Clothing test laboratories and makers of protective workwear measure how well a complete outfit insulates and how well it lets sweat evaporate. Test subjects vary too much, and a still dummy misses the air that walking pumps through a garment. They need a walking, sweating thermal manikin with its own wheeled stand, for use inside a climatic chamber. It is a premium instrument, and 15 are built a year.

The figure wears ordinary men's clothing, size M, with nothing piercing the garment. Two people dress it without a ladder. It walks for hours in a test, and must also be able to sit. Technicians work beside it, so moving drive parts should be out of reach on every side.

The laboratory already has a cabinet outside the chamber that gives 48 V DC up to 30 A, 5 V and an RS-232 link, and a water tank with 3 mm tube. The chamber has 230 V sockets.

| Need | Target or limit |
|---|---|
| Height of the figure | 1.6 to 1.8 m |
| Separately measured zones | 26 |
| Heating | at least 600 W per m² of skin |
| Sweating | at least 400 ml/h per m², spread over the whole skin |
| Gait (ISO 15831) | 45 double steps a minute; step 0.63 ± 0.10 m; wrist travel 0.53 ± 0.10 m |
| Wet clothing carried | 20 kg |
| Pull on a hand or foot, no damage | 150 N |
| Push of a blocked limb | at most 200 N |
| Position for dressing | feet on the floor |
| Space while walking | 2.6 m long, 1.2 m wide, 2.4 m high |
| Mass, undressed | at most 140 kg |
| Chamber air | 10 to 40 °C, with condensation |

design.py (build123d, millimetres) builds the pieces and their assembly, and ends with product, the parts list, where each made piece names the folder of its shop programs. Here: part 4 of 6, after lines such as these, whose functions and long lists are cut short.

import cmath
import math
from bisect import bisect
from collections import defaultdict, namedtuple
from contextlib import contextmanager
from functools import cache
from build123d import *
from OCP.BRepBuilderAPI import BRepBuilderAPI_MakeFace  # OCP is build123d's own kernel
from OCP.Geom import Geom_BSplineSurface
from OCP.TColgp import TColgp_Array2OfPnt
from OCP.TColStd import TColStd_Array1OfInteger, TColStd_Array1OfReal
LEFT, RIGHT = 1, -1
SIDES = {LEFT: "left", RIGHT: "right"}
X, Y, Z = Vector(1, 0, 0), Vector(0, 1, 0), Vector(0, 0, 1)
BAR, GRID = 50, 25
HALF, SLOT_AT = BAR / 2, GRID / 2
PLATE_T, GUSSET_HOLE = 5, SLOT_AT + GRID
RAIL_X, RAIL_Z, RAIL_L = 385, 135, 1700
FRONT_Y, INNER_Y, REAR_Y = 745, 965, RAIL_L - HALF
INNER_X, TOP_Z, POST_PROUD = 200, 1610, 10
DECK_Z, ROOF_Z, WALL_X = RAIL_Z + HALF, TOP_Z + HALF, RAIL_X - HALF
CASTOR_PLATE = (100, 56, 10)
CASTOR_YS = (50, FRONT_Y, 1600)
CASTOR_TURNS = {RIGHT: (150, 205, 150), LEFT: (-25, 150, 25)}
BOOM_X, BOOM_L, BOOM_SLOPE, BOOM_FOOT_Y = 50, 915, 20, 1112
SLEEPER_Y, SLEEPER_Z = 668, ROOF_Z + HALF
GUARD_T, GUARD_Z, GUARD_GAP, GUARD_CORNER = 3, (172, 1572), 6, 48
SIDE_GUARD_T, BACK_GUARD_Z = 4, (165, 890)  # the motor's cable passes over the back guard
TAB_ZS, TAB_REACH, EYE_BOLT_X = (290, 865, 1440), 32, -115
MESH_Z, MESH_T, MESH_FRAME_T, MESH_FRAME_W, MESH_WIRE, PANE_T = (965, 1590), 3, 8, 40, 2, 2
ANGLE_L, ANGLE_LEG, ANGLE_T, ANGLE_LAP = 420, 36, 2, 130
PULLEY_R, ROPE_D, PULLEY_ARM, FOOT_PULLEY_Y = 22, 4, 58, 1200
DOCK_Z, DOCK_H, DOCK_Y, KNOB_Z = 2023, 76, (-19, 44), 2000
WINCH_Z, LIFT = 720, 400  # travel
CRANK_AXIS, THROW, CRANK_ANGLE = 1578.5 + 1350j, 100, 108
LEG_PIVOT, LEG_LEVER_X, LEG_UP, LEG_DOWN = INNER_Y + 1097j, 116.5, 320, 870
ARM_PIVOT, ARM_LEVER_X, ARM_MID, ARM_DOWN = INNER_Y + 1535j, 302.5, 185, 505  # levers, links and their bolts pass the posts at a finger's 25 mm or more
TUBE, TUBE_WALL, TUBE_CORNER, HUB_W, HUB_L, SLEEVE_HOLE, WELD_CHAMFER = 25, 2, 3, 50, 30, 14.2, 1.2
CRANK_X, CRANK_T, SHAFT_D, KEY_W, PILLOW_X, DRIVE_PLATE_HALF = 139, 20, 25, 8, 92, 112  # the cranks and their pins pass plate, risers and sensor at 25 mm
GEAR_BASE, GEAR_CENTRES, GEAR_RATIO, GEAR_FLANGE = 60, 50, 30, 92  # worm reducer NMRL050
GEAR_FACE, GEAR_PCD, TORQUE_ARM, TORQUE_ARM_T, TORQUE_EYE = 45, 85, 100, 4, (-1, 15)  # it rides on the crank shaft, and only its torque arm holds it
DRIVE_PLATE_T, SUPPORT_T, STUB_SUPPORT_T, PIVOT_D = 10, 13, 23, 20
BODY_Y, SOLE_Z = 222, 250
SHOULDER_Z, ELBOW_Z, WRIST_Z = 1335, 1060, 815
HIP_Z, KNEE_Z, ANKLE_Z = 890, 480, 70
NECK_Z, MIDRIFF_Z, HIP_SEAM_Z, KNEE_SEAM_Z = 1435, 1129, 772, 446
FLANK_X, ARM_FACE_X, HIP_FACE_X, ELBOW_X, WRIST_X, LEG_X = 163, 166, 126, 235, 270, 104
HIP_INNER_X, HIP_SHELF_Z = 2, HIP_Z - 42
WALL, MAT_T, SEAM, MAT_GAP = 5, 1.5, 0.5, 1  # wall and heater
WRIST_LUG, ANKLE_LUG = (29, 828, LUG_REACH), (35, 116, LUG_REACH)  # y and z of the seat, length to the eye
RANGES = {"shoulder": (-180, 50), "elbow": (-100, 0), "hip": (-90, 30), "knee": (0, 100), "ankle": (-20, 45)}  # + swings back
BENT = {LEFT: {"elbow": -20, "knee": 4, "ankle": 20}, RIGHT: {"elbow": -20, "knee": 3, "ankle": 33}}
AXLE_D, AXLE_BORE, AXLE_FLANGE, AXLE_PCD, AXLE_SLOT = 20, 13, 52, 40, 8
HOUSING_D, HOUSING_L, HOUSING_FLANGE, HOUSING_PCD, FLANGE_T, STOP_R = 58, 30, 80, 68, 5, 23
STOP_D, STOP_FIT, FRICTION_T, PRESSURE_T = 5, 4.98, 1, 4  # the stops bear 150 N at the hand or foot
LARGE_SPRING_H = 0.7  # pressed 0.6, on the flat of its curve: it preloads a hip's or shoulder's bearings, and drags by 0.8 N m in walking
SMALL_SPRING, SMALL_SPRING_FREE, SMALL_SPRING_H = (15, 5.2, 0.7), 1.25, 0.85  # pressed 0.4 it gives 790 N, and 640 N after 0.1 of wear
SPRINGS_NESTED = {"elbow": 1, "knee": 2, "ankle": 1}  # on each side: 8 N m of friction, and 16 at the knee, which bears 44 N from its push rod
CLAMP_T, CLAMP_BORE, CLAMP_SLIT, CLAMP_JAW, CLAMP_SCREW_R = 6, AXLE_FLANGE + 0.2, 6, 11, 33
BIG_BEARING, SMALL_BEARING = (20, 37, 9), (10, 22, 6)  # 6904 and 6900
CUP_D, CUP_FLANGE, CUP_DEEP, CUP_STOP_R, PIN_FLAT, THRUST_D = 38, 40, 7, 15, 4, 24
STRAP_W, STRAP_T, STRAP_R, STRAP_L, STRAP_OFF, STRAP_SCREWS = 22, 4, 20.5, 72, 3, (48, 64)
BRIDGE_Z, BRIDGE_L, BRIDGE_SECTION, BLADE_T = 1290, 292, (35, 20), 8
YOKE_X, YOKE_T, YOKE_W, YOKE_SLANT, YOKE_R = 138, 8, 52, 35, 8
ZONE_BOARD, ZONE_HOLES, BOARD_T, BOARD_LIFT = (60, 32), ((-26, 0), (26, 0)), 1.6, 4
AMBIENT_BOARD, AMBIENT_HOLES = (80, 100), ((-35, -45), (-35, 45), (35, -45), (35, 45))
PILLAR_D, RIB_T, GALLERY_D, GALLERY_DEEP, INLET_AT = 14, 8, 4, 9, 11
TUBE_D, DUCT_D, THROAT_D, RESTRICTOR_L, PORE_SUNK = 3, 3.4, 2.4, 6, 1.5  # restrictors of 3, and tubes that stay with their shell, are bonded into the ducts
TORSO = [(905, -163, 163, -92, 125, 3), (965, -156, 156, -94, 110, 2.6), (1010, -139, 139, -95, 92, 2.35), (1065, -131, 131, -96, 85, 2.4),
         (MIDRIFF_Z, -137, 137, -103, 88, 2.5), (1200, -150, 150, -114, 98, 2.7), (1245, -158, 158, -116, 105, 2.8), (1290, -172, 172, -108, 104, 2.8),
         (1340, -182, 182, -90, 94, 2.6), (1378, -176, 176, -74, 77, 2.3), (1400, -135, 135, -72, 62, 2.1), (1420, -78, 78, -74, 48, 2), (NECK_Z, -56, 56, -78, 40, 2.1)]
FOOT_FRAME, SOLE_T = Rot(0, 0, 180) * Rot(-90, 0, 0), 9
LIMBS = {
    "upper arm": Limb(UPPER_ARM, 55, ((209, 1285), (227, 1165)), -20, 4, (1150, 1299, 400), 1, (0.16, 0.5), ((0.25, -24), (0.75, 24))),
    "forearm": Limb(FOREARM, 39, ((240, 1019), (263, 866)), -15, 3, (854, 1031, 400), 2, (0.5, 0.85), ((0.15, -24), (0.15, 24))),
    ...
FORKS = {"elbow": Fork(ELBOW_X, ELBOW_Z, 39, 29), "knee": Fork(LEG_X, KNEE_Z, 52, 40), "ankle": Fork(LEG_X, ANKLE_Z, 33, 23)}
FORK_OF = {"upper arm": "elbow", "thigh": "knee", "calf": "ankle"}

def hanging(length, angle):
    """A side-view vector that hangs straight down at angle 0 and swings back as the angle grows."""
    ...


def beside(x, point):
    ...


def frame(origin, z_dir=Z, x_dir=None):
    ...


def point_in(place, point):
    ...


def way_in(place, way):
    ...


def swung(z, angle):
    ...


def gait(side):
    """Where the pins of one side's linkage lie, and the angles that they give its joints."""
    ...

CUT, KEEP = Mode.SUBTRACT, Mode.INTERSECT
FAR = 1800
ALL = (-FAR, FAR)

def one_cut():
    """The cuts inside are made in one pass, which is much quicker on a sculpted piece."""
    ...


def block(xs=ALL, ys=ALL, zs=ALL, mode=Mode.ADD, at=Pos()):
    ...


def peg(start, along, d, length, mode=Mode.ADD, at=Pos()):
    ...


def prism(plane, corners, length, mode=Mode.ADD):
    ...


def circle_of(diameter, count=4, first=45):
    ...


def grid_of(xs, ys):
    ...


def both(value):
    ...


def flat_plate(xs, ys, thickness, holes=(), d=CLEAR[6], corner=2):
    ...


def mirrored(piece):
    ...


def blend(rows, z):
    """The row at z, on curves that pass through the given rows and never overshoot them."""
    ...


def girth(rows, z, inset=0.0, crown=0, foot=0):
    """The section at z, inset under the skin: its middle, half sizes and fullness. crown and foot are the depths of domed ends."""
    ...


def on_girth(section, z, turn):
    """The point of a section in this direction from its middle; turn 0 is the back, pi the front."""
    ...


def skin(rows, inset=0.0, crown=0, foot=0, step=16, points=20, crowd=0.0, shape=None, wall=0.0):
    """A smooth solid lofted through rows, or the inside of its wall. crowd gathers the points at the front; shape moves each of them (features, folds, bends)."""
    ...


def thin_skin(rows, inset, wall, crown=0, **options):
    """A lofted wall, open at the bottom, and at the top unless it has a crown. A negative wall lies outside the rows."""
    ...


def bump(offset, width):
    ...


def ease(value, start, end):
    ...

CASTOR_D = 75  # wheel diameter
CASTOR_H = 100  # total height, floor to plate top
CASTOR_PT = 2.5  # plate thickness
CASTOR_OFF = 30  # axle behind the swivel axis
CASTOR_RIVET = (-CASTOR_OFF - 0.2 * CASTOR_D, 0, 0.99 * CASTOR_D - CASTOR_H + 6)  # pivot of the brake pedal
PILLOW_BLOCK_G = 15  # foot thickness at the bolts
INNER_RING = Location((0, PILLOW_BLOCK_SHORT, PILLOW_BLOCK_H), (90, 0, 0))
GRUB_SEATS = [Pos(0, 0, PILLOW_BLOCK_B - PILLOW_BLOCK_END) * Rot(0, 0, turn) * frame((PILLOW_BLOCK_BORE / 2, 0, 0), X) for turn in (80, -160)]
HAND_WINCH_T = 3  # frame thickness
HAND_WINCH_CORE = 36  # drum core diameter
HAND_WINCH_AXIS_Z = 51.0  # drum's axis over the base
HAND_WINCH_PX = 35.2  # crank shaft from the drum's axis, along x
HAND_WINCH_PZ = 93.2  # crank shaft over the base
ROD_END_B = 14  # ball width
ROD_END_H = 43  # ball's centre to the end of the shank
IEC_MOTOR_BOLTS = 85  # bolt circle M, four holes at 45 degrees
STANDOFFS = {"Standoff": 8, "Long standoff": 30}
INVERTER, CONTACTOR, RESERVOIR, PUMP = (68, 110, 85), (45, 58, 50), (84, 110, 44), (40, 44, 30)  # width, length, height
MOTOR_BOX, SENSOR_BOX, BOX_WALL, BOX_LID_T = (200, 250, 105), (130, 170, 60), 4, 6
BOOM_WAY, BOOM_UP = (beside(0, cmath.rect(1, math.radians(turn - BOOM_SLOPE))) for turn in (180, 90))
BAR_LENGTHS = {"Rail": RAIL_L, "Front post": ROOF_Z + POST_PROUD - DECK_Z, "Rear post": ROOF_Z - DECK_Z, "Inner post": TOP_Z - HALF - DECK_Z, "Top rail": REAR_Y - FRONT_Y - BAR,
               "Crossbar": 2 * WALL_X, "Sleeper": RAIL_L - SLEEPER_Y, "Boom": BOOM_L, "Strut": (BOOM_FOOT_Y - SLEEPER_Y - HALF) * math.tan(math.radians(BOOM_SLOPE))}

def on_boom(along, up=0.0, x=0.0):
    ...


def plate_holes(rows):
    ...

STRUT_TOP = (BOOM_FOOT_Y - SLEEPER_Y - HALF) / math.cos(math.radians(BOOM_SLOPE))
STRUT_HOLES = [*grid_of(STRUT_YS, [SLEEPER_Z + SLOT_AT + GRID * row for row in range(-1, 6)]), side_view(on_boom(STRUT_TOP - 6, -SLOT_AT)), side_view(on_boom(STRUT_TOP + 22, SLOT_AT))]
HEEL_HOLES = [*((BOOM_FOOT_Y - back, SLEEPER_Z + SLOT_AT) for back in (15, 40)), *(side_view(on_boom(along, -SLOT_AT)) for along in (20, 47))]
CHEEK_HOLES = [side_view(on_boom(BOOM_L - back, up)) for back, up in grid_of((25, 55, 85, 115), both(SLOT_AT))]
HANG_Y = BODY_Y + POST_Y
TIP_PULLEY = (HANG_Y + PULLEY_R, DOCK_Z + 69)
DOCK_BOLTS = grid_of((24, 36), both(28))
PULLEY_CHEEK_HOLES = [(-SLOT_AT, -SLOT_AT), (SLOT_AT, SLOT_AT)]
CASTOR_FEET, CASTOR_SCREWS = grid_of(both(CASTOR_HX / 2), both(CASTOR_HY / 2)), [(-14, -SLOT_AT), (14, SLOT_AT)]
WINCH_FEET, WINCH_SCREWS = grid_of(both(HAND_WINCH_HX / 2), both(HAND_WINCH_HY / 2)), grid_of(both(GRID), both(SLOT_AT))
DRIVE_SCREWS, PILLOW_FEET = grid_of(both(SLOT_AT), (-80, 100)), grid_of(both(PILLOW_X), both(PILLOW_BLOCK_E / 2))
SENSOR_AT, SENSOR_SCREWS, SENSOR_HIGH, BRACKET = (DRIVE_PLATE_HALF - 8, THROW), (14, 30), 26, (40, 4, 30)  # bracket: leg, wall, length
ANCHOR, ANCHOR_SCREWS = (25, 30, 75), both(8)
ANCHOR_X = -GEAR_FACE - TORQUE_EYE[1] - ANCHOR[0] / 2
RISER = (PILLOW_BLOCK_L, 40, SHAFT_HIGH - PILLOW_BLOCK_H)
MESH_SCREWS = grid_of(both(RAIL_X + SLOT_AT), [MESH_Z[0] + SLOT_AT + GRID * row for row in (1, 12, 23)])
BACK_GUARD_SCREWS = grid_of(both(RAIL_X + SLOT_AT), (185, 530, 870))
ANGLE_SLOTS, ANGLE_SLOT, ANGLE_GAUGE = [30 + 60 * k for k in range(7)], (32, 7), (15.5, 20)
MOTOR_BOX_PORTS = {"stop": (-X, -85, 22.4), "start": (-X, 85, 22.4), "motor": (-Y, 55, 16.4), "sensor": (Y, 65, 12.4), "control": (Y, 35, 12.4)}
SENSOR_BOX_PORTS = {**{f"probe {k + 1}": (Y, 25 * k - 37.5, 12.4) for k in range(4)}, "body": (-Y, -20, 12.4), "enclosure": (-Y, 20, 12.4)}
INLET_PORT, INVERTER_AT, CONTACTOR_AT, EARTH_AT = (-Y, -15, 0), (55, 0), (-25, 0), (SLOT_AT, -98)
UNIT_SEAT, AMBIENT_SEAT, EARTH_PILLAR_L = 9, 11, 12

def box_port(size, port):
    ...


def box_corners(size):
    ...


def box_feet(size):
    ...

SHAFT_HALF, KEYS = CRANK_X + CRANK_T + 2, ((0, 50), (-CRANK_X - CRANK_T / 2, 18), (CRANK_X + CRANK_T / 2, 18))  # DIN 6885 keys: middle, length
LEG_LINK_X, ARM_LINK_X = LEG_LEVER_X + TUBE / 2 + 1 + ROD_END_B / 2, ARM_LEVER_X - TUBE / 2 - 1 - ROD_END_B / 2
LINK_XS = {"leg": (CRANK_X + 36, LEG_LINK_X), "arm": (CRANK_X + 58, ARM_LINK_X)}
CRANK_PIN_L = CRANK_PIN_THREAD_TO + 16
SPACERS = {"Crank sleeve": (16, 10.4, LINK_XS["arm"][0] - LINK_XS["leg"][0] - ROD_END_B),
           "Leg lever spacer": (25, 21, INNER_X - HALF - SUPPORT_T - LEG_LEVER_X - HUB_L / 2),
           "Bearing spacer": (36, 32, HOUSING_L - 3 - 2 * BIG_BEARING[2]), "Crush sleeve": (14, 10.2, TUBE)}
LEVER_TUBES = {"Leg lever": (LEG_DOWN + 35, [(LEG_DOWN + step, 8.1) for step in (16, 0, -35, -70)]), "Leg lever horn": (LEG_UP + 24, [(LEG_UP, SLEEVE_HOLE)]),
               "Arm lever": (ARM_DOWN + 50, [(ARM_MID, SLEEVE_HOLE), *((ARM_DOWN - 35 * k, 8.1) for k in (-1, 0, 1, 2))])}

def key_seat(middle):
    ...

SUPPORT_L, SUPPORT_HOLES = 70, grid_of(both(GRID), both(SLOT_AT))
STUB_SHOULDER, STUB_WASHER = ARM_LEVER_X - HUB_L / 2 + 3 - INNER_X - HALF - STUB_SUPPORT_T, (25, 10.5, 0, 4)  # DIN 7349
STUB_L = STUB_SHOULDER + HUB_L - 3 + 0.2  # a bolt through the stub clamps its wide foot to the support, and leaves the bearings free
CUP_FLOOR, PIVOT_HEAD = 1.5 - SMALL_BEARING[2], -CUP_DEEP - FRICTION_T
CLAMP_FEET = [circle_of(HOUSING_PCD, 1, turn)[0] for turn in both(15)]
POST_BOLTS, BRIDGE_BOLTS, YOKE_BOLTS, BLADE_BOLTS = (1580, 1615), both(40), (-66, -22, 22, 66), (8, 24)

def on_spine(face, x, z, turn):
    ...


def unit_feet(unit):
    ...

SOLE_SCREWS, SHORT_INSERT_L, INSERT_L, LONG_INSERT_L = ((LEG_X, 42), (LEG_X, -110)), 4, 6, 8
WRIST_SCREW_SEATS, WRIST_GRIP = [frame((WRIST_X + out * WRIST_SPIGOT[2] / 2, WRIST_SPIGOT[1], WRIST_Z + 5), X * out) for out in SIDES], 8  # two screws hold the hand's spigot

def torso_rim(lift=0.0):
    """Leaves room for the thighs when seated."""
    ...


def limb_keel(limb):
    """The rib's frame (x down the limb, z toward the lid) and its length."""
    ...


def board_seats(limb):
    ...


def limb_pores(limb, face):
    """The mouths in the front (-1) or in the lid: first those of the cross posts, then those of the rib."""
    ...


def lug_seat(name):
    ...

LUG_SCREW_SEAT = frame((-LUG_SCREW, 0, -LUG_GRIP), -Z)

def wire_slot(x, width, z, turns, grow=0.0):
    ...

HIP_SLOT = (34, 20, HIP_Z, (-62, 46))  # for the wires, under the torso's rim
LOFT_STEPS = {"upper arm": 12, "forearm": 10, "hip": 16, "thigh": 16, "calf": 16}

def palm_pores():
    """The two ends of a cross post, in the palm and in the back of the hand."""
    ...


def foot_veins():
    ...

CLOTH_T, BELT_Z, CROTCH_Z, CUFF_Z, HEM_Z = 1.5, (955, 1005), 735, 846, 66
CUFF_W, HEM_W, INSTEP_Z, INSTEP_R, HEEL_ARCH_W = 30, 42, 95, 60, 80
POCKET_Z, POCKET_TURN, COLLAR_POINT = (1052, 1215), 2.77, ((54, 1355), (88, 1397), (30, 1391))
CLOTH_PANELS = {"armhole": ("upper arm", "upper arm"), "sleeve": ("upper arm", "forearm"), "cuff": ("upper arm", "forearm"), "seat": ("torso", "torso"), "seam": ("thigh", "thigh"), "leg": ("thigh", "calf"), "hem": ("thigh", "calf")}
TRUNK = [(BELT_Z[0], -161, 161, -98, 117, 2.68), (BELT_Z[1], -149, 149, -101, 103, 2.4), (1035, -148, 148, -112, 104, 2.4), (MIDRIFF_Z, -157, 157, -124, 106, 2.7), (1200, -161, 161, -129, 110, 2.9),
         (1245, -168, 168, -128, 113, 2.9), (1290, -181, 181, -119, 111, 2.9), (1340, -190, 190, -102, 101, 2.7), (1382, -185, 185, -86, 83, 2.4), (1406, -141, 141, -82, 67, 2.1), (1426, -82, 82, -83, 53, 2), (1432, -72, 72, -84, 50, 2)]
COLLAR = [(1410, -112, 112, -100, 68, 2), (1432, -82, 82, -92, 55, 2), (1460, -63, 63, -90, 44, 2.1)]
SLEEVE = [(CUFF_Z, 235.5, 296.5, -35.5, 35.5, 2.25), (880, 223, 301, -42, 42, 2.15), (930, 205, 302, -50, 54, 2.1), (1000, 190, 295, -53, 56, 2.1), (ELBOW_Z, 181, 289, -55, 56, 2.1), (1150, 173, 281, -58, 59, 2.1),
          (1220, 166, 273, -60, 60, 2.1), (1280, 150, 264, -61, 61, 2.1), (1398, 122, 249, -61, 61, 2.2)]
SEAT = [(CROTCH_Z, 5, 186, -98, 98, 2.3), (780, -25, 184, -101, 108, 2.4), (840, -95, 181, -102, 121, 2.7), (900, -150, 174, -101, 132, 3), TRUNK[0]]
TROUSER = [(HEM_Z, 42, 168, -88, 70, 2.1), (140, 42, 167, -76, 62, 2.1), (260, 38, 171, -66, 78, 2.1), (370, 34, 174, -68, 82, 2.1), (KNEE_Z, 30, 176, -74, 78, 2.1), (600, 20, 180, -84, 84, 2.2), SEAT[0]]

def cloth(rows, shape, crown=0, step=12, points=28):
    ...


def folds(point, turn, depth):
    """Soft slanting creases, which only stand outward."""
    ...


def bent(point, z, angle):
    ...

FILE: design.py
@cache
def make_coverall_trunk():
    def shape(point, turn):
        gathers = 4 * (1 + math.sin(11 * turn + point.Z / 60)) / 2 * bump(point.Z - 1075, 70) * ease(point.Z, BELT_Z[1], 1030)
        zip_flap = 3.5 * bump(turn - math.pi, 0.07) * ease(point.Z, BELT_Z[1], 1020)
        return point + Y * math.cos(turn) * (gathers + zip_flap)

    with BuildPart() as room:
        add(skin(TRUNK, CLOTH_T, points=52, shape=shape))
        block(both(FLANK_X), mode=KEEP)
    pocket = [shape(on_girth(girth(TRUNK, z), z, POCKET_TURN), POCKET_TURN) for z in range(*POCKET_Z, 20)]
    welt = skin([(z, x - 7, x + 7, y - 2.5, y + 4, 4) for x, y, z in pocket], step=20, points=12)
    with BuildPart() as points:  # of the collar, which lie on the chest
        add(skin([(z, x0 - 6, x1 + 6, y0 - 6, y1 + 6, n) for z, x0, x1, y0, y1, n in TRUNK[-5:]]))
        prism(Plane.XZ, COLLAR_POINT, 200, KEEP)
    with BuildPart() as trunk:
        add(skin(TRUNK, points=52, shape=shape))
        block(both(FLANK_X + CLOTH_T), mode=KEEP)
        add([points.part, mirrored(points.part), welt, mirrored(welt)], clean=False)
        add(room.part, mode=CUT, clean=False)
        peg((-200, 0, SHOULDER_Z), X, HOUSING_FLANGE + 6, 400, CUT)
    return trunk.part


@cache
def make_coverall_collar():
    with BuildPart() as collar:
        cloth(COLLAR, lambda point, turn: point + Z * (0.26 * point.Y + 8), step=14, points=20)
        prism(Plane.XZ, [(-5, 1470), (5, 1470), (9, 1425), (42, 1380), (-42, 1380), (-9, 1425)], 200, CUT)
    return collar.part


@cache
def make_coverall_belt():
    rows = [(z, x0 - 4, x1 + 4, y0 - 4, y1 + 4, n) for z, x0, x1, y0, y1, n in (blend(TRUNK, z) for z in (BELT_Z[0], sum(BELT_Z) / 2, BELT_Z[1]))]
    with BuildPart() as belt:
        add(thin_skin(rows, 0, 3.8, points=52), clean=False)
        for turn in (0.7, 2.2, -2.2, -0.7):  # belt loops
            foot, head = (on_girth(girth(rows, z), z, turn) for z in BELT_Z)
            along = on_girth(girth(rows, BELT_Z[0]), BELT_Z[0], turn + 0.01) - foot
            block(both(7), (-25.5, 25.5), both(2.5), at=frame((foot + head) / 2, along.cross(head - foot), along))
    return belt.part


@cache
def make_coverall_buckle():
    with BuildPart() as buckle:
        flat_plate(both(32), both(28), 7, corner=4)
        for x in both(23):
            block((x - 3, x + 3), both(22), (3, 8), CUT)
        block(both(14), both(20), (7, 9))
    return buckle.part


@cache
def sleeve(side):
    def shape(point, turn):
        creased = folds(point, turn, 7 * ease(point.Z, 1330, 1180) * ease(point.Z, CUFF_Z + 25, 910) * (1 - 0.9 * ease(-math.sin(turn), 0.3, 0.9)))
        return bent(creased, ELBOW_Z, BENT[side]["elbow"] * ease(point.Z, ELBOW_Z + 60, ELBOW_Z - 60))

    with BuildPart() as part:
        cloth(SLEEVE, shape, 62, points=24)
    return part.part


def seat(side):
    def shape(point, turn):
        creased = folds(point, turn, 5 * ease(point.Z, BELT_Z[0], 880) * ease(point.Z, CROTCH_Z, 790))
        return bent(creased, HIP_Z, gait(side)["hip"] * ease(point.Z, BELT_Z[0] - 5, 810))

    with BuildPart() as part:
        cloth(SEAT, shape, points=32)
    return part.part


@cache
def trouser_leg(side):
    def shape(point, turn):
        creased = folds(point, turn, 10 * ease(point.Z, CROTCH_Z, 660) * ease(point.Z, HEM_Z, 220))
        return bent(creased, KNEE_Z, BENT[side]["knee"] * ease(point.Z, KNEE_Z + 80, KNEE_Z - 80))

    with BuildPart() as part:
        cloth(TROUSER, shape, step=14, points=24)
    return part.part


@cache
def make_coverall_panel(side, name):
    forearm, calf = swung(ELBOW_Z, BENT[side]["elbow"]), swung(KNEE_Z, BENT[side]["knee"])
    armhole, seam = (ARM_FACE_X - 1, ARM_FACE_X + 1), CROTCH_Z - 2
    with BuildPart() as panel:
        add({"upper arm": sleeve, "torso": seat, "thigh": trouser_leg}[CLOTH_PANELS[name][0]](side), clean=False)
        if name == "armhole":
            block(armhole, mode=KEEP)
        elif name == "sleeve":
            block((-FAR, armhole[1]), mode=CUT)
            block(zs=(0, CUFF_Z + CUFF_W), mode=CUT, at=forearm)
        elif name == "cuff":
            block(zs=(0, CUFF_Z + CUFF_W), mode=KEEP, at=forearm)
        elif name == "seat":
            block((-FAR, SEAM / 2), mode=CUT)
        elif name == "seam":
            block(zs=(seam, FAR), mode=KEEP)
        elif name == "leg":
            block(zs=(seam, FAR), mode=CUT)
            block(zs=(0, HEM_Z + HEM_W), mode=CUT, at=calf)
        else:
            block(zs=(0, HEM_Z + HEM_W), mode=KEEP, at=calf)
            peg((LEG_X, 0, INSTEP_Z - INSTEP_R), -Y, 2 * INSTEP_R, 200, CUT, calf)  # the hem rides up over the instep
        if name in ("leg", "hem"):
            block(both(HEEL_ARCH_W / 2), (0, FAR), (0, ANKLE_LUG[1] + 30), CUT, calf * Pos(LEG_X, 0))  # and over the heel and the push rod
    return panel.part if side == LEFT else mirrored(panel.part)


# The sweating skin: a vest, two sleeves and two leggings of wicking stretch knit, which spreads each pore's water over the shell round it.
# It is sewn smaller than the body, so it lies tight, and it ends inside the coverall's collar, cuffs and hems
# Head, hands and feet are bare; a hood, gloves and socks of the same knit go on when they are to be measured wet.
# The vest's zip, the flat seams and the tab that closes each legging over its hip are left undrawn
KNIT_T, KNIT_G_M2, KNIT_WICK, KNIT_UNDERSIZE = 0.4, 160, 150, 12  # thickness, weight, wicking height, and per cent under the body's girths
KNIT_NECK_Z, KNIT_SET_BACK = NECK_Z - 10, 5  # hems stand back from the flats of flank and hip, clear of the clamps' hex key and of the torso's rim
KNIT_ZS = {"upper arm": (ELBOW_Z + 80, FAR), "forearm": (CUFF_Z + 4, ELBOW_Z - 35), "hip": ALL, "thigh": (KNEE_Z + 90, FAR), "calf": (ANKLE_LUG[1] + 34, KNEE_SEAM_Z)}
# Where it stretches over a joint: the limbs above and below, and its rows over the ball, straps and screws between them
KNIT_SPANS = {
    "elbow": ("upper arm", "forearm", [(1042, 196, 277, -41, 41, 2.2), (ELBOW_Z, 195, 275, -40, 40, 2.4), (1085, 193, 275, -43, 41, 2.2), (1120, 189, 274, -44, 43, 2.1)]),
    "knee": ("thigh", "calf", [(465, 52, 156, -52, 54, 2.1), (490, 50, 158, -56, 54, 2.1), (530, 50, 158, -59, 55, 2.1)]),
}
KNIT_BEND = 25  # it takes up a joint's angle within this of the axis
KNIT_CROOKS = {"elbow": (-Y, 62), "knee": (Y, 84)}  # side and diameter of the opening in each crook, where wet cloth would bunch in the socket and drip into the wire slot


def knit(rows, crown=0, **options):
    add(thin_skin(rows, 0, -KNIT_T, crown, **options), clean=False)


@cache
def make_knit_vest():
    with BuildPart() as vest:
        knit(TORSO, points=28, step=14)
        with one_cut():
            torso_rim()
            block(zs=(KNIT_NECK_Z, FAR), mode=CUT)
            for side in SIDES:
                block((side * (FLANK_X - KNIT_SET_BACK), side * FAR), zs=(MIDRIFF_Z, FAR), mode=CUT)
    return vest.part


@cache
def knit_tube(name):
    """It caps the shoulder's or hip's dome, which holds it up, and leaves their flat faces and the hip's wire slot free."""
    with BuildPart() as tube:
        knit(LIMBS[name].rows, LIMBS[name].crown, step=LOFT_STEPS[name])
        block(zs=KNIT_ZS[name], mode=KEEP)
        if name == "upper arm":
            block((0, ARM_FACE_X), mode=CUT)
        elif name == "hip":
            block((-FAR, HIP_INNER_X), mode=CUT)
            block((HIP_FACE_X - KNIT_SET_BACK, FAR), zs=(HIP_SHELF_Z, FAR), mode=CUT)
            wire_slot(*HIP_SLOT, MAT_GAP)
    return tube.part


def knit_span(side, joint):
    (upper, lower, rows), (x, z, *_) = KNIT_SPANS[joint], FORKS[joint]
    first, last = blend(LIMBS[lower].rows, KNIT_ZS[lower][1]), blend(LIMBS[upper].rows, KNIT_ZS[upper][0])
    with BuildPart() as span:
        knit([first, *rows, last], step=8, shape=lambda point, turn: bent(point, z, BENT[side][joint] * ease(point.Z, z + KNIT_BEND, z - KNIT_BEND)))
        peg((x, 0, z), *KNIT_CROOKS[joint], 100, CUT)
    return span.part


@cache
def make_knit_panel(side, name):
    panel = knit_span(side, name) if name in KNIT_SPANS else knit_tube(name)
    return panel if side == LEFT else mirrored(panel)


# Fitting. These functions go through the build in order, and note each copy's place, body, joins and step.
places, bodies, joins, joints, stops, loops, order = defaultdict(list), defaultdict(list, stand=[]), [], [], [], [], []
bench, bars, named, where = [order], [], {}, {}
SCREWS = {"Button screw": "ISO7380", "Sunk screw": "ISO10642", "Cap screw": "ISO4762", "Hexagon bolt": "ISO4017", "Set screw": "ISO4026"}
BODY = Pos(0, BODY_Y, SOLE_Z)
KNOB_OUT, WINCH_RATIO, ROPE_PER_DEGREE, LEVER_PIN_L = 21 * 360, -3, math.pi * (HAND_WINCH_CORE + ROPE_D) / 360, 35


def listed(vector):
    return [round(value, 4) + 0.0 for value in Vector(vector)]


def put(piece, place, body="stand", way=Z, travel=30, step=None):
    """Places a copy, which comes from way in its own frame, or joins a step that is there already."""
    places[piece].append(place)
    copy = f"{piece}-{len(places[piece])}"
    bodies[body].append(copy)
    where[copy] = place
    move = {"from": listed(way_in(place, way)), "travel": travel}
    last = bench[-1][-1] if bench[-1] else {}
    if step is None and last.get("put", [""])[-1].rpartition("-")[0] == piece and move.items() <= last.items():
        step = last
    if step is None:
        bench[-1].append({"put": [copy], **move})
    else:
        step["put"].append(copy)
    return copy


def by_way_of(*moves):
    """Gives the last step a way in of several straight moves, from its place outward."""
    bench[-1][-1] = {"put": bench[-1][-1]["put"], "path": [listed(move) for move in moves]}


def put_with(piece, place, body="stand"):
    return put(piece, place, body, step=bench[-1][-1])


@contextmanager
def group(name, way, travel):
    steps = []
    bench.append(steps)
    yield
    bench.pop()
    bench[-1] += [{"group": name, "steps": steps}, {"put": [f"@{name}"], "from": listed(way), "travel": travel}]


def screws(piece, place, points, height=0.0, body="stand", clear=1):
    travel = float(piece.rpartition("x")[2]) + clear
    return [put(piece, place * Pos(x, y, height), body, travel=travel) for x, y in points]


def insert(shell, place, body, size="M4"):
    joins.append([put(f"Insert {size}", place, body, travel=14), shell, "press"])  # heat-set


def line(piece, place, body, shell):
    """A self-adhesive mat goes into its shell rolled up, and is opened out over the bosses and rubbed down before any tube is laid."""
    bench[-1].append({"put": [], "in_place": "opened"})
    joins.append([put_with(f"{piece} heater", place, body), shell, "glue"])


def restrictors(mouths, body, shell):
    joins.extend([put("Restrictor", mouth * Pos(0, 0, -PORE_SUNK), body, travel=12), shell, "glue"] for mouth in mouths)


def push_in(seat, place, body, join="glue"):
    fitting = put("Push-in fitting", place, body, travel=10)
    joins.append([fitting, seat, join])
    return fitting


def hinge(name, on, moves, at, axis=X, **more):
    joints.append({"name": name, "type": "hinge", "on": on, "moves": moves, "at": listed(at), "axis": listed(axis), **more})


def bearing(size, place, seat, outer_body, inner_body, way=Z):
    joins.append([put(f"Bearing {size} outer ring", place, outer_body, way), seat, "press"])
    return put_with(f"Bearing {size} inner ring", place, inner_body)


def bearing_pair(place, seat, outer_body, inner_body):
    bearing(6904, place * Pos(0, 0, 3 - HOUSING_L), seat, outer_body, inner_body)
    put("Bearing spacer", place * Pos(0, 0, 3 - HOUSING_L + BIG_BEARING[2]), outer_body)
    bearing(6904, place * Pos(0, 0, -BIG_BEARING[2]), seat, outer_body, inner_body)


def bar(piece, start, along, way=Z, travel=60):
    """A profile, with its slot nuts slid in from the end beforehand."""
    place = frame(start, along, Y if along == X else X)
    with group(f"{piece.lower()} {len(places[piece]) + 1}", way, travel):
        copy = put(piece, place)
        bench[-1].append({"put": [], "from": listed(along), "travel": round(BAR_LENGTHS[piece]) + 20})
        bars.append((place, BAR_LENGTHS[piece], bench[-1][-1]))
    return copy


def slot_nut(place, point):
    spot = point_in(place, point)
    for origin, length, step in bars:
        x, y, z = point_in(origin.inverse(), spot - way_in(place, Z))
        if max(abs(x), abs(y)) < HALF and 0 < z < length:
            put("Slot nut", frame(spot, way_in(place, Z), way_in(origin, Z)), step=step)


def slot_screws(place, points, grip=PLATE_T, piece=None, clear=1):
    """Screws through a piece that lies on a profile's face, each into a slot nut."""
    for point in points:
        slot_nut(place, point)
    return screws(piece or f"Button screw M6x{grip + 7}", place, points, grip, clear=clear)


def bolt_on(piece, place, points, grip=PLATE_T, screw=None):
    copy = put(piece, place)
    slot_screws(place, points, grip, screw)
    return copy


def side_plate(piece, x, out, points, place=Pos()):
    """A plate drawn in the side view, on a profile's face at x that looks toward out."""
    put(piece, frame((x - PLATE_T * (out < 0), 0, 0), X, Y) * place, way=Z * out, travel=8)
    spots = [point_in(place, point) for point in points]
    slot_screws(frame((x, 0, 0), X * out, Y), [(spot.X, out * spot.Y) for spot in spots])


def gusset(corner, a, b):
    put("Gusset", frame(corner, a.cross(b), a), way=(X + Y).normalized())
    for leg, up in ((a, b), (b, a)):
        slot_screws(frame(corner, up, leg), grid_of([GUSSET_HOLE], both(SLOT_AT)), clear=BAR)


def fit_cage():
    for side in SIDES:
        bar("Rail", (side * RAIL_X, 0, RAIL_Z), Y)
    for y, back in ((INNER_Y, 1), (REAR_Y, -1)):
        crossbar(y, RAIL_Z, back)
    for side in SIDES:
        for k, y in enumerate(CASTOR_YS):
            fit_castor(f"{SIDES[side]} {('front', 'middle', 'rear')[k]}", frame((side * RAIL_X, y, RAIL_Z - HALF), -Z, Y), CASTOR_TURNS[side][k], k == 0)
        for piece, y, back in (("Front post", FRONT_Y, 1), ("Rear post", REAR_Y, -1)):
            bar(piece, (side * RAIL_X, y, DECK_Z), Z)
            gusset((side * RAIL_X, y + back * HALF, DECK_Z), Y * back, Z)
        bar("Top rail", (side * RAIL_X, FRONT_Y + HALF, TOP_Z), Y, travel=70)
        for y, back in ((FRONT_Y, 1), (REAR_Y, -1)):
            gusset((side * RAIL_X, y + back * HALF, TOP_Z - HALF), Y * back, -Z)
    for y, back in ((FRONT_Y, 1), (INNER_Y, 1), (REAR_Y, -1)):
        crossbar(y, TOP_Z, back)


def crossbar(y, z, back):
    bar("Crossbar", (-WALL_X, y, z), X, travel=70)
    for side in SIDES:
        gusset((side * WALL_X, y + back * HALF, z), X * -side, Y * back)


def fit_castor(name, seat, turn, braked):
    bolt_on("Castor plate", seat, CASTOR_SCREWS, CASTOR_PLATE[2], "Sunk screw M6x16")
    top = Pos(point_in(seat, Z * CASTOR_PLATE[2]))
    fork = top * Rot(0, 0, turn)
    put("Castor top", top * Rot(0, 0, 90), way=-Z)
    legs = put_with("Castor fork", fork, f"{name} castor")
    put_with("Castor wheel", fork, f"{name} wheel")
    if braked:
        pedal = put_with("Castor pedal", fork, f"{name} brake")
    for x, y in CASTOR_FEET:
        screws("Button screw M6x10", seat, [(x, y)], CASTOR_PLATE[2] + CASTOR_PT)
        by_way_of(Z * -10.5, way_in(fork, Y) * math.copysign(60, way_in(fork, Y).dot(way_in(seat, (x, y)))))
    hinge(f"{name} castor", "stand", f"{name} castor", top.position, Z)
    hinge(f"{name} wheel", f"{name} castor", f"{name} wheel", point_in(fork, (-CASTOR_OFF, 0, CASTOR_D / 2 - CASTOR_H)), way_in(fork, Y))
    if braked:
        hinge(f"{name} brake", f"{name} castor", f"{name} brake", point_in(fork, CASTOR_RIVET), way_in(fork, Y), range=[-20, 0], holds_by=[pedal, legs])


def post_plates(x, y):
    bolt_on("Foot plate", frame((x, y - HALF, RAIL_Z - HALF), -Y, X), plate_holes(4))
    bolt_on("Head plate", frame((x, y - HALF, TOP_Z - 3 * GRID), -Y, X), plate_holes(3))


def fit_pulley(y, z):
    put("Pulley", frame((0, y, z), X, Y), way=Y, travel=70)
    screws("Cap screw M8x65", frame((HALF - BOOM_X, y, z), -X), [(0, 0)])
    put("Lock nut M8", frame((BOOM_X - HALF, y, z), X))


def fit_boom():
    for side in SIDES:
        inner, outer = side * (BOOM_X - HALF), side * (BOOM_X + HALF)
        with group(f"{SIDES[side]} boom", Z, 60):
            sleeper = bar("Sleeper", (side * BOOM_X, SLEEPER_Y, SLEEPER_Z), Y)
            joins.append([put("End cap", frame((side * BOOM_X, SLEEPER_Y, SLEEPER_Z), -Y, X)), sleeper, "press"])
            bar("Strut", (side * BOOM_X, SLEEPER_Y + HALF, SLEEPER_Z + HALF), Z)
            bar("Boom", on_boom(0, x=side * BOOM_X), BOOM_WAY)
            side_plate("Strut plate", outer, side, STRUT_HOLES)
            side_plate("Heel plate", outer, side, HEEL_HOLES)
            side_plate("Dock cheek", inner, -side, CHEEK_HOLES)
            for y, turn in ((FOOT_PULLEY_Y, 90), (REAR_Y, 0)):
                side_plate("Pulley cheek", inner, -side, PULLEY_CHEEK_HOLES, Pos(y, SLEEPER_Z) * Rot(0, 0, turn))
        for y in (FRONT_Y, REAR_Y):
            gusset((outer, y, ROOF_Z), X * side, Z)
    put("Dock", Pos(0, HANG_Y, DOCK_Z), way=-Y, travel=70)
    for side, (y, z) in grid_of(SIDES, DOCK_BOLTS):
        put("Button screw M6x20", frame((side * (BOOM_X - HALF), HANG_Y + y, DOCK_Z + z), X * side), travel=21)
    for y, z in (TIP_PULLEY, (FOOT_PULLEY_Y, SLEEPER_Z + PULLEY_ARM), (REAR_Y + PULLEY_ARM, SLEEPER_Z)):
        fit_pulley(y, z)
    seat = frame((0, RAIL_L, WINCH_Z), Y, -Z)
    bolt_on("Winch plate", seat, WINCH_SCREWS, DRIVE_PLATE_T, "Sunk screw M6x16")
    winch = seat * Pos(0, 0, DRIVE_PLATE_T)
    put("Winch frame", winch)
    put_with("Winch cover", winch)
    for part, at, ratio in (("drum", (0, 0, HAND_WINCH_AXIS_Z), 1), ("crank", (HAND_WINCH_PX, 0, HAND_WINCH_PZ), WINCH_RATIO)):
        copy = put_with(f"Winch {part}", winch, f"winch {part}")
        hinge(f"winch {part}", "stand", f"winch {part}", point_in(winch, at), range=sorted((0, int(ratio * LIFT / ROPE_PER_DEGREE))), after={"dock knob": KNOB_OUT}, holds_by=[copy, "Winch frame-1"])
    screws("Cap screw M8x12", winch, WINCH_FEET, HAND_WINCH_T)
    put("Probe angle", ANGLE_PLACE, way=-Y, travel=50)
    slot_screws(ANGLE_PLACE * frame((ANGLE_GAUGE[0], ANGLE_T, 0), -Y, Z), [(z, 0) for z in ANGLE_SLOTS[:2]], ANGLE_T, "Button screw M6x8")
    for piece, along in PROBES:
        stud = point_in(ANGLE_PLACE, (0, ANGLE_GAUGE[1], along))
        named[piece, along] = put(piece, Pos(stud) * Rot(-8, 0, 0), way=X)
        put("Lock nut M6", frame(stud - X * ANGLE_T, -X), travel=12)


ANGLE_PLACE = frame(on_boom(BOOM_L - ANGLE_LAP, HALF + ANGLE_T, BOOM_X + SLOT_AT + ANGLE_GAUGE[0]), BOOM_WAY, -X)
PROBES = list(zip(("Air probe", "Air probe", "Humidity probe", "Wind probe"), (ANGLE_SLOTS[2], *ANGLE_SLOTS[4:])))


def fit_drive():
    bar("Inner post", (0, REAR_Y, DECK_Z), Z, Y)
    seat, centre = frame((0, REAR_Y - HALF, CRANK_AXIS.imag), -Y, X), Pos(beside(0, CRANK_AXIS))
    bolt_on("Drive plate", seat, DRIVE_SCREWS, DRIVE_PLATE_T, "Sunk screw M6x16")
    bracket = seat * frame((*SENSOR_AT, DRIVE_PLATE_T), Y, -X)
    put("Sensor bracket", bracket, way=Y)
    screws("Button screw M5x12", seat, [(SENSOR_AT[0] - x, SENSOR_AT[1]) for x in SENSOR_SCREWS], DRIVE_PLATE_T + BRACKET[1])
    put("Turn sensor", bracket * frame((BRACKET[1], SENSOR_HIGH, 0), X))
    put("Panel nut M12x1", bracket * frame((0, SENSOR_HIGH, 0), -X))
    shaft = centre * frame((0, 0, 0), X, beside(0, gait(LEFT)["crank"] - CRANK_AXIS))
    motor = centre * Pos(0, -GEAR_CENTRES, -GEAR_FLANGE) * Rot(0, 0, 180)  # its terminal box faces the open front
    torque_arm, anchor = centre * frame((-GEAR_FACE, 0, 0), -X, Z), seat * Pos(ANCHOR_X, TORQUE_ARM)
    put("Torque anchor", anchor * Pos(0, 0, DRIVE_PLATE_T))
    screws("Button screw M6x20", anchor * Rot(0, 180, 0), [(0, y) for y in ANCHOR_SCREWS])
    feet = {side: seat * Pos(side * PILLOW_X, 0, DRIVE_PLATE_T) * Rot(0, 0, 90 * side) for side in SIDES}
    for foot in feet.values():
        put("Bearing riser", foot)
    with group("gearmotor", -Y, 60):
        put("Reducer case", centre)
        put_with("Reducer wheel", shaft, "crank")
        put_with("Reducer worm", motor, "motor rotor")
        put("Motor housing", motor, way=-Z, travel=40)
        put_with("Motor cowl", motor)
        put_with("Motor shaft", motor, "motor rotor")
        for x, y in circle_of(IEC_MOTOR_BOLTS):
            screws("Hexagon bolt M6x16", motor, [(x, y)], 7)
            by_way_of(Z * 17, way_in(motor, X) * 2 * x)
        put("Torque arm", torque_arm)
        screws("Cap screw M8x12", torque_arm, circle_of(GEAR_PCD), TORQUE_ARM_T)
        with group("crank shaft", X, 240):
            put("Crank shaft", shaft, "crank")
            put("Long key", shaft * key_seat(0), "crank")
        for side, foot in feet.items():
            pillow = foot * Pos(0, 0, RISER[2])
            put("Pillow block housing", pillow, way=-Y, travel=95)
            put_with("Pillow block outer ring", pillow)
            put_with("Pillow block inner ring", pillow, "crank")
            for grub in GRUB_SEATS:
                put("Set screw M6x6", pillow * INNER_RING * grub * Pos(0, 0, 6), "crank", travel=7)
                by_way_of(way_in(pillow * INNER_RING * grub, Z * 4.6), way_in(pillow, Y * -50))
    screws("Cap screw M10x35", torque_arm * frame((TORQUE_ARM, 0, TORQUE_EYE[0]), -Z), [(0, 0)])
    for x, y in PILLOW_FEET:
        put("Wedge-lock washer", seat * Pos(x, y, DRIVE_PLATE_T + RISER[2] + PILLOW_BLOCK_G))
    screws("Cap screw M10x55", seat, PILLOW_FEET, DRIVE_PLATE_T + RISER[2] + PILLOW_BLOCK_G + 2.5)
    for side in SIDES:
        put("Short key", shaft * key_seat(side * KEYS[2][0]), "crank", travel=10)
        crank = centre * frame((side * CRANK_X, 0, 0), X * side, beside(0, gait(side)["crank"] - CRANK_AXIS))
        with group(f"{SIDES[side]} crank", X * side, 30):
            joins.append([put("Crank", crank, "crank"), put("Crank pin", crank * Pos(THROW, 0), "crank", -Z, CRANK_PIN_L + 2), "press"])
        put("Set screw M6x12", crank * frame((0, -SHAFT_D / 2 - 12, CRANK_T / 2), -Y), "crank", travel=15)
    hinge("crank", "stand", "crank", centre.position)
    hinge("motor rotor", "stand", "motor rotor", motor.position, Z)


def fit_lever(side, limb, pivot, x, tubes):
    """A welded lever on its two bearings."""
    body, down = f"{SIDES[side]} {limb} lever", beside(0, gait(side)[f"{limb} rod"] - pivot)
    with group(body, X * side, 70 if limb == "leg" else HUB_L + 2):
        place = frame(beside(side * (x + HUB_L / 2), pivot), X * side, down)
        hub = put("Lever hub", place, body)
        for piece, way in tubes:
            along, (end, holes) = frame(beside(side * x, pivot), down * way, X), LEVER_TUBES[piece]
            tube = put(piece, along, body)
            joins.append([tube, hub, "weld"])  # TIG fillet all round
            for z in (z for z, d in holes if d == SLEEVE_HOLE):
                joins.append([put("Crush sleeve", along * frame((-TUBE / 2, 0, z), X), body), tube, "weld"])  # dressed flush
            joins.append([put("Tube plug", along * Pos(0, 0, end), body), tube, "press"])
        bearing_pair(place, hub, body, "stand")
    hinge(body, "stand", body, beside(side * x, pivot))


def lock_shaft(support):
    put("Set screw M6x12", support * frame((0, -PIVOT_D / 2 - 12, SUPPORT_T / 2), -Y), travel=16)

def fit_levers():
    for side in SIDES:
        with group(f"{SIDES[side]} inner post", X * side, 40):
            bar("Inner post", (side * INNER_X, INNER_Y, DECK_Z), Z)
            for out, pivot, support, grip in ((-side, LEG_PIVOT, "Shaft support", SUPPORT_T), (side, ARM_PIVOT, "Stub support", STUB_SUPPORT_T)):
                named[side, pivot] = frame(beside(side * INNER_X + out * HALF, pivot), X * out, Z * -out)
                bolt_on(support, named[side, pivot], SUPPORT_HOLES, grip)
        post_plates(side * INNER_X, INNER_Y)
        if side == LEFT:
            with group("leg levers", -X, 30):
                axis = frame(beside(0, LEG_PIVOT), X, Y)
                put("Lever shaft", axis)
                put("Distance tube", axis, travel=300)
                for hand in SIDES:
                    fit_lever(hand, "leg", LEG_PIVOT, LEG_LEVER_X, (("Leg lever", 1), ("Leg lever horn", -1)))
                    put("Leg lever spacer", frame(beside(hand * (LEG_LEVER_X + HUB_L / 2), LEG_PIVOT), X * hand), travel=40)
        lock_shaft(named[side, LEG_PIVOT])
    for side in SIDES:
        stub = named[side, ARM_PIVOT] * Pos(0, 0, STUB_SUPPORT_T)
        put("Lever stub", stub)
        fit_lever(side, "arm", ARM_PIVOT, ARM_LEVER_X, (("Arm lever", 1),))
        put("Stub washer", stub * Pos(0, 0, STUB_L), travel=10)
        screws("Cap screw M10x90", stub, [(0, 0)], STUB_L + STUB_WASHER[3])  # in thread locker


def fit_links(side):
    pins, out = gait(side), X * side
    for limb in LINK_XS:
        body, lever = f"{SIDES[side]} {limb} link", f"{SIDES[side]} {limb} lever"
        back, front = (beside(side * x, pins[pin]) for x, pin in zip(LINK_XS[limb], ("crank", f"{limb} link")))
        if limb == "arm":
            put("Crank sleeve", frame(back - out * (ROD_END_B / 2 + SPACERS["Crank sleeve"][2]), out), "crank")
        with group(body, out, 55):
            put(f"{limb.title()} link", frame(back, front - back), body)
            for eye, other, carrier in ((back, front, "crank"), (front, back, lever)):
                across = (eye - other).cross(X)
                end = frame(eye, eye - other, across)
                put("Thin nut M10", end * Pos(0, 0, -ROD_END_H - 5), body)
                put("Rod end body", end, body)
                put_with("Rod end ball", frame(eye, X.cross(across), across), carrier)
        hinge(body, "crank", body, back)
        loops.append({"between": [body, lever], "at": listed(front), "axis": listed(X)})
    put("Lock nut M10", frame(back + out * ROD_END_B / 2, out), "crank")


def pin_links(side):
    for limb, x, out in (("leg", LEG_LINK_X, side), ("arm", ARM_LINK_X, -side)):
        lever, pin = f"{SIDES[side]} {limb} lever", frame(beside(side * x, gait(side)[f"{limb} link"]), X * out, Y)
        put("Shim", pin * Pos(0, 0, -ROD_END_B / 2 - 1), lever, way=-X)
        put("Hexagon bolt M10x55", pin * Pos(0, 0, ROD_END_B / 2), lever, travel=56)
        put("Lock nut M10", pin * frame((0, 0, -ROD_END_B / 2 - 1 - TUBE), -Z), lever)


def fit_guards():
    hook = frame((EYE_BOLT_X, INNER_Y + SLOT_AT, TOP_Z - HALF), -Z, Y)
    slot_nut(hook, (0, 0))
    put("Eye bolt", hook)
    for side in SIDES:
        put("Side guard", frame((side * WALL_X - SIDE_GUARD_T * (side < 0), 0, 0), X, Y), way=Z * side, travel=60)
        plate = put("Post plate", frame((side * RAIL_X, REAR_Y - HALF, MESH_Z[0]), -Y, X), way=X * side, travel=60)
        slot_screws(where[plate], plate_holes(2))
        for (y, back), z in grid_of(((FRONT_Y, 1), (REAR_Y, -1)), TAB_ZS):
            tab = frame((side * WALL_X, y + back * SLOT_AT, z), X * -side, Y * back)
            bolt_on("Guard tab", tab, [(0, 0)], GUARD_T)
            put("Button screw M6x16", tab * frame((TAB_REACH, 0, -SIDE_GUARD_T), -Z), travel=17)
            put("Lock nut M6", tab * Pos(TAB_REACH, 0, GUARD_T), travel=12)
    rear = frame((0, RAIL_L, 0), Y, -X)
    put("Mesh", rear)
    put("Finger pane", rear * Pos(0, 0, MESH_T))
    put("Mesh frame", rear * Pos(0, 0, PANE_T + MESH_T))
    slot_screws(rear, MESH_SCREWS, PANE_T + MESH_T + MESH_FRAME_T)
    put("Back guard", rear, travel=130)
    slot_screws(rear, BACK_GUARD_SCREWS, GUARD_T)


MOTOR_BOX_PLACE, SENSOR_BOX_PLACE = frame((RAIL_X + HALF, REAR_Y, 1300), X, Y), frame((RAIL_X + HALF, FRONT_Y, 1440), X, Y)


def through_wall(piece, nut, port, wall=BOX_WALL, body="stand"):
    copy = put(piece, port, body, travel=45)
    put(nut, port * frame((0, 0, -wall), -Z, X), body, travel=38 if "button" in piece else 15)
    return copy


TIE_MOUNTS = {"boom": frame(on_boom(BOOM_L - 150, 0, BOOM_X + HALF), X, -BOOM_WAY), "strut": frame(on_boom(STRUT_TOP + 70, 0, BOOM_X + HALF), X, -BOOM_WAY), "front bar": frame((300, FRONT_Y, ROOF_Z), Z, X),
              "rear bar": frame((280, REAR_Y, ROOF_Z), Z, -X), "rear post": frame((RAIL_X, RAIL_L, MESH_Z[0] - BAR), Y, -X), "post": frame((RAIL_X + HALF, FRONT_Y, 1100), X, -Z)}


def fit_boxes():
    for (mount, place), profile in zip(TIE_MOUNTS.items(), ("Boom-1", "Boom-1", "Crossbar-3", "Crossbar-5", "Rear post-1", "Front post-1")):
        named[mount] = put("Tie mount", place, travel=10)
        joins.append([named[mount], profile, "glue"])
    for name, size, place, ports in (("Motor", MOTOR_BOX, MOTOR_BOX_PLACE, MOTOR_BOX_PORTS), ("Sensor", SENSOR_BOX, SENSOR_BOX_PLACE, SENSOR_BOX_PORTS)):
        box = bolt_on(f"{name} box", place, box_feet(size))
        for x, y in box_corners(size):
            insert(box, place * Pos(x, y, size[2]), "stand")
        for use, port in ports.items():
            piece, nut = {22.4: (f"{use.title()} button", "Panel nut M22x1"), 16.4: ("Gland M16", "Panel nut M16x1.5"), 12.4: ("Probe gland" if "probe" in use else "Gland M12", "Panel nut M12x1.5")}[port[2]]
            named[use] = through_wall(piece, nut, place * box_port(size, port))
        if name == "Motor":
            slot_nut(place, EARTH_AT)
            put("Earth pillar", place * Pos(*EARTH_AT))  # its serrated foot bites through the anodising
            put("Serrated washer", place * Pos(*EARTH_AT, EARTH_PILLAR_L))
            named["earth stud"] = screws("Button screw M6x10", place, [EARTH_AT], EARTH_PILLAR_L + 0.7)[0]
            put("Mains inlet", place * box_port(size, INLET_PORT))
            screws("Tapping screw 2.9x9.5", place * box_port(size, INLET_PORT), [(x, 0) for x in both(18)], 2)
            for piece, unit, at in (("Inverter", INVERTER, INVERTER_AT), ("Contactor", CONTACTOR, CONTACTOR_AT)):
                put(piece, place * Pos(*at, UNIT_SEAT), travel=size[2])
                named[box] = screws("Tapping screw 2.9x9.5", place * Pos(*at, UNIT_SEAT), unit_feet(unit), 2)[-1]
        else:
            put("Ambient board", place * Pos(0, 0, AMBIENT_SEAT), travel=size[2])
            named[box] = screws("Tapping screw 2.9x9.5", place, AMBIENT_HOLES, AMBIENT_SEAT + BOARD_T)[-1]


def close_boxes():
    for name, size, place in (("Motor", MOTOR_BOX, MOTOR_BOX_PLACE), ("Sensor", SENSOR_BOX, SENSOR_BOX_PLACE)):
        put(f"{name} box lid", place * Pos(0, 0, size[2]), travel=60)
        screws("Sunk screw M4x12", place, box_corners(size), size[2] + BOX_LID_T)


LINKS = {"upper arm": ("shoulder", SHOULDER_Z, "torso"), "forearm": ("elbow", ELBOW_Z, "upper arm"), "thigh": ("hip", HIP_Z, "torso"), "calf": ("knee", KNEE_Z, "thigh"), "foot": ("ankle", ANKLE_Z, "calf")}
CARRIER = {"hip": "thigh", "hand": "forearm"}


def link_name(side, link):
    return "torso" if link == "torso" else f"{SIDES[side]} {CARRIER.get(link, link)}"


@cache
def link_place(side, link):
    if link == "torso":
        return BODY
    joint, z, parent = LINKS[CARRIER.get(link, link)]
    return link_place(side, parent) * swung(z, gait(side)[joint])


def on_link(side, link, place):
    """A frame of the standing body's left side, on either side's posed link."""
    flip = lambda v: Vector(side * v.X, v.Y, v.Z)
    return link_place(side, link) * frame(flip(place.position), flip(way_in(place, Z)), flip(way_in(place, X)))


def body_joint(side, link, x, friction, stop):
    joint, z, parent = LINKS[link]
    name, travel = f"{SIDES[side]} {joint}", [round(end - gait(side)[joint], 2) for end in RANGES[joint]]
    # Hips and shoulders have their whole range, and knees and elbows theirs in any pose, once the clevis pins are pulled.
    trailing = (side, joint) in ((LEFT, "knee"), (RIGHT, "elbow"))
    first = {"crank": 180, **{f"{word} {other}": 0 for word, other in grid_of(SIDES.values(), ("knee", "elbow")) if f"{word} {other}" != name}} if trailing else {}
    if joint == "knee":
        first[f"{SIDES[side]} ankle"] = -BENT[side]["ankle"]
    hinge(name, link_name(side, parent), link_name(side, link), point_in(link_place(side, link), (side * x, 0, z)), range=travel, holds_by=friction, **({"after": first} if first else {}))
    stops.extend({"joint": name, "at": end, "between": stop} for end in travel)


def fit_limb(side, name):
    """A limb's shell with its inserts, restrictors, heater and zone boards."""
    limb, body, place, piece = LIMBS[name], link_name(side, name), link_place(side, name), f"{SIDES[side].title()} {name}"
    shell = put(piece, place, body)
    for x, z in limb.keel:
        insert(shell, on_link(side, name, frame((x, limb.split, z), Y)), body)
    if fork := FORKS.get(FORK_OF.get(name)):
        for out, height in grid_of(SIDES, STRAP_SCREWS):
            insert(shell, on_link(side, name, frame((fork.x + out * (fork.half + STRAP_OFF), 0, fork.z + height), X * out)), body)
    restrictors([on_link(side, name, mouth) for mouth in limb_pores(limb, -1)], body, shell)
    keel, length = limb_keel(limb)
    named[side, name, "ports"] = [push_in(shell, on_link(side, name, keel * Pos(along, 0)), body) for along in (INLET_AT, length - INLET_AT)]
    line(piece, place, body, shell)
    seats = [on_link(side, name, seat) for seat in board_seats(limb)]
    named[side, name, "boards"] = [put("Zone board", seat, body, travel=90) for seat in seats]
    for seat in seats:
        named[side, name, "ready"] = screws("Tapping screw 2.9x9.5", seat, ZONE_HOLES, BOARD_T, body)[-1]
    if name in ("forearm", "calf"):
        seat = on_link(side, name, lug_seat(name))
        joins.append([put("Rod lug", seat, body, X), shell, "glue"])  # bedded in epoxy
        put("Sunk screw M4x16", seat * LUG_SCREW_SEAT, body)
    return shell


def fork_seats(side, link):
    """For both cheeks of a fork joint: the frame of the cup on the lower link and of the strap on the upper."""
    joint, _, parent = LINKS[link]
    fork, to_pin = FORKS[joint], beside(0, hanging(1, -sum(RANGES[joint]) / 2))
    cheeks = [((fork.x + out * fork.half, 0, fork.z), X * out) for out in SIDES]
    return [(on_link(side, link, frame(at, out, to_pin)), on_link(side, parent, frame(at, out, Z))) for at, out in cheeks]


def fit_cups(side, link, shell):
    body, upper = link_name(side, link), link_name(side, LINKS[link][2])
    for seat, strap in fork_seats(side, link):
        with group(f"bearing cup {len(places['Bearing cup']) + 1}", way_in(seat, Z), 20):
            cup = put("Bearing cup", seat, body)
            bearing(6900, seat * Pos(0, 0, CUP_FLOOR), cup, body, upper)
            put("Thrust washer", strap * Pos(0, 0, PIVOT_HEAD), upper, -Z)  # the spring clamps the cup between its two washers; the balls carry none of that
            put("Pivot", strap, upper, -Z)
            named[side, link, "stop"] = put("Stop pin 5x16", seat * Pos(CUP_STOP_R, 0, STRAP_OFF + STRAP_T - 16), body)
            joins.append([named[side, link, "stop"], cup, "press"])
        joins.append([cup, shell, "glue"])


def fit_straps(side, link):
    joint, _, parent = LINKS[link]
    upper = link_name(side, parent)
    for cup, seat in fork_seats(side, link):
        washer = put("Friction washer", cup * Pos(0, 0, STRAP_OFF - FRICTION_T), link_name(side, link), travel=15)
        strap = put("Ankle strap" if joint == "ankle" else "Strap", seat * Pos(0, 0, STRAP_OFF), upper, travel=20)
        screws("Sunk screw M4x10", seat, [(along, 0) for along in STRAP_SCREWS], STRAP_OFF + STRAP_T, upper)
        for k in range(SPRINGS_NESTED[joint]):
            spring = seat * Pos(0, 0, STRAP_OFF + STRAP_T + k * SMALL_SPRING[2])
            put("Small disc spring", spring, upper, travel=10 + k)
        named[side, joint] = screws("Button screw M5x12", spring, [(0, 0)], SMALL_SPRING_H, upper)[0]  # sets the friction; a nylon patch locks it
    body_joint(side, link, FORKS[joint].x, [washer, strap], [named[side, link, "stop"], strap])


def fit_housing(seat, body, axle_body):
    housing = put("Housing", seat, body)
    bearing_pair(seat, housing, body, axle_body)
    pin = put("Stop pin 5x20", seat * Pos(STOP_R, 0, -HOUSING_L - FRICTION_T - PRESSURE_T), body, -Z)
    joins.append([pin, housing, "press"])
    return pin


def fit_clamp(seat, body):
    clamp = put("Clamp ring", seat, body, travel=15)
    screws("Sunk screw M4x10", seat, CLAMP_FEET, CLAMP_T, body)
    put("Cap screw M3x20", seat * frame((-CLAMP_SCREW_R, CLAMP_JAW, CLAMP_T / 2), Y), body, travel=21)  # sets the friction; a nylon patch locks it
    return clamp


def fit_friction(side, link, seat, body, axle, axle_body):
    put("Friction disc", seat * Pos(0, 0, -HOUSING_L - FRICTION_T), body, -Z, 18)
    spring_z = -HOUSING_L - FRICTION_T - PRESSURE_T
    plate_place = axle * Pos(0, 0, spring_z + PRESSURE_T / 2) * Rot(90 * (1 - side), 0, 0) * Pos(0, 0, -PRESSURE_T / 2)
    plate = put(f"{LINKS[link][0].title()} pressure plate", plate_place, axle_body, Z * -side, 18)
    put("Large disc spring", axle * frame((0, 0, spring_z), -Z), axle_body, travel=15)
    named[side, LINKS[link][0]] = put("Axle nut", axle * frame((0, 0, spring_z - LARGE_SPRING_H), -Z), axle_body, travel=15)
    return plate


def fit_arm(side):
    title, upper, lower, out = SIDES[side].title(), link_name(side, "upper arm"), link_name(side, "forearm"), X * side
    axis = frame((ARM_FACE_X - 7, 0, SHOULDER_Z), X, Z)
    seat, axle = on_link(side, "torso", axis), on_link(side, "upper arm", axis)
    put("Shoulder blade", BODY * frame((side * BRIDGE_L / 2 - BLADE_T * (side < 0), 0, SHOULDER_Z), X, Y), "torso", Z * side)
    for y in BLADE_BOLTS:
        put("Button screw M6x20", BODY * frame((side * (BRIDGE_L / 2 + BLADE_T), y, BRIDGE_Z), out), "torso", travel=21)
    with group(f"{SIDES[side]} shoulder housing", out, 40):
        pin = fit_housing(seat, "torso", upper)
    screws("Sunk screw M4x12", seat, circle_of(HOUSING_PCD), body="torso")
    clamp = fit_clamp(seat, "torso")
    with group(f"{SIDES[side]} arm", out, 60):
        shell = fit_limb(side, "upper arm")
        for x, y in circle_of(AXLE_PCD, first=0):
            insert(shell, axle * frame((x, y, 7), -Z), upper, "M4 long")
        flange = put("Axle", axle, upper, -Z)
        screws("Sunk screw M4x12", axle * frame((0, 0, 2), -Z, X), circle_of(AXLE_PCD, first=0), body=upper)
        with group(lower, way_in(link_place(side, "upper arm"), -Z), 50):
            shell = fit_limb(side, "forearm")
            fit_cups(side, "forearm", shell)
            with group(f"{SIDES[side]} hand", way_in(link_place(side, "hand"), -Z), 20):
                hand = put(f"{title} hand", link_place(side, "hand"), lower)
                for screw_seat in WRIST_SCREW_SEATS:
                    insert(hand, on_link(side, "hand", screw_seat), lower, "M3")
                line(f"{title} hand", link_place(side, "hand"), lower, hand)
                back = put(f"{title} hand back", link_place(side, "hand"), lower, out)
                for mouth, half in zip(palm_pores(), (hand, back)):
                    restrictors([on_link(side, "hand", mouth)], lower, half)
                joins.append([back, hand, "glue"])
            for screw_seat in WRIST_SCREW_SEATS:
                screws("Sunk screw M3x12", on_link(side, "hand", screw_seat), [(0, 0)], WRIST_GRIP, lower)
        fit_straps(side, "forearm")
    plate = fit_friction(side, "upper arm", seat, "torso", axle, upper)
    body_joint(side, "upper arm", ARM_FACE_X - 20, [clamp, flange], [pin, plate])


def fit_leg(side):
    title, (thigh, calf, foot) = SIDES[side].title(), (link_name(side, link) for link in ("thigh", "calf", "foot"))
    axis = frame((HIP_FACE_X + FLANGE_T, 0, HIP_Z), X, Z)
    seat, axle = on_link(side, "thigh", axis), on_link(side, "torso", axis)
    down = {link: way_in(link_place(side, link), -Z) for link in ("thigh", "calf")}
    with group(f"{SIDES[side]} leg", -Z, 130):
        hip = fit_limb(side, "hip")
        for x, y in circle_of(HOUSING_PCD):
            insert(hip, seat * Pos(x, y, -FLANGE_T), thigh)
        with group(f"{SIDES[side]} hip cartridge", X * side, 60):
            pin = fit_housing(seat, thigh, "torso")
            flange = put("Axle", axle, "torso", travel=50)
            plate = fit_friction(side, "thigh", seat, thigh, axle, "torso")
        screws("Sunk screw M4x12", seat, circle_of(HOUSING_PCD), body=thigh)
        body_joint(side, "thigh", HIP_FACE_X - 10, [fit_clamp(seat, thigh), flange], [pin, plate])
        with group(thigh, down["thigh"], 20):
            joins.append([fit_limb(side, "thigh"), hip, "glue"])
        with group(calf, down["thigh"], 60):
            shell = fit_limb(side, "calf")
            with group(f"{SIDES[side]} knee", -down["calf"], 30):
                knee = put("Knee", link_place(side, "calf") * Pos((side - 1) * LEG_X, 0, 0), calf)
                line("Knee", where[knee], calf, knee)
            joins.append([knee, shell, "glue"])
            fit_cups(side, "calf", knee)
        fit_straps(side, "calf")
        with group(foot, down["calf"], 40):
            shell = put(f"{title} foot", link_place(side, "foot"), foot)
            for x, y in SOLE_SCREWS:
                insert(shell, on_link(side, "foot", frame((x, y, SOLE_T), -Z)), foot)
            restrictors([on_link(side, "foot", mouth) for *_, mouth in foot_veins()], foot, shell)
            line(f"{title} foot", link_place(side, "foot"), foot, shell)
            fit_cups(side, "foot", shell)
        fit_straps(side, "foot")
    named[side, "leg"] = screws("Button screw M4x12", axle, circle_of(AXLE_PCD), 7 + YOKE_T, "torso")[-1]


def board_on_spine(piece, seat, holes, standoff="Standoff"):
    place = BODY * on_spine(*seat)
    for x, y in holes:
        put(standoff, place * Pos(x, y), "torso", travel=10)
    copy = put(piece, place * Pos(0, 0, STANDOFFS[standoff]), "torso")
    screws("Button screw M3x6", place, holes, STANDOFFS[standoff] + BOARD_T, "torso")
    return copy
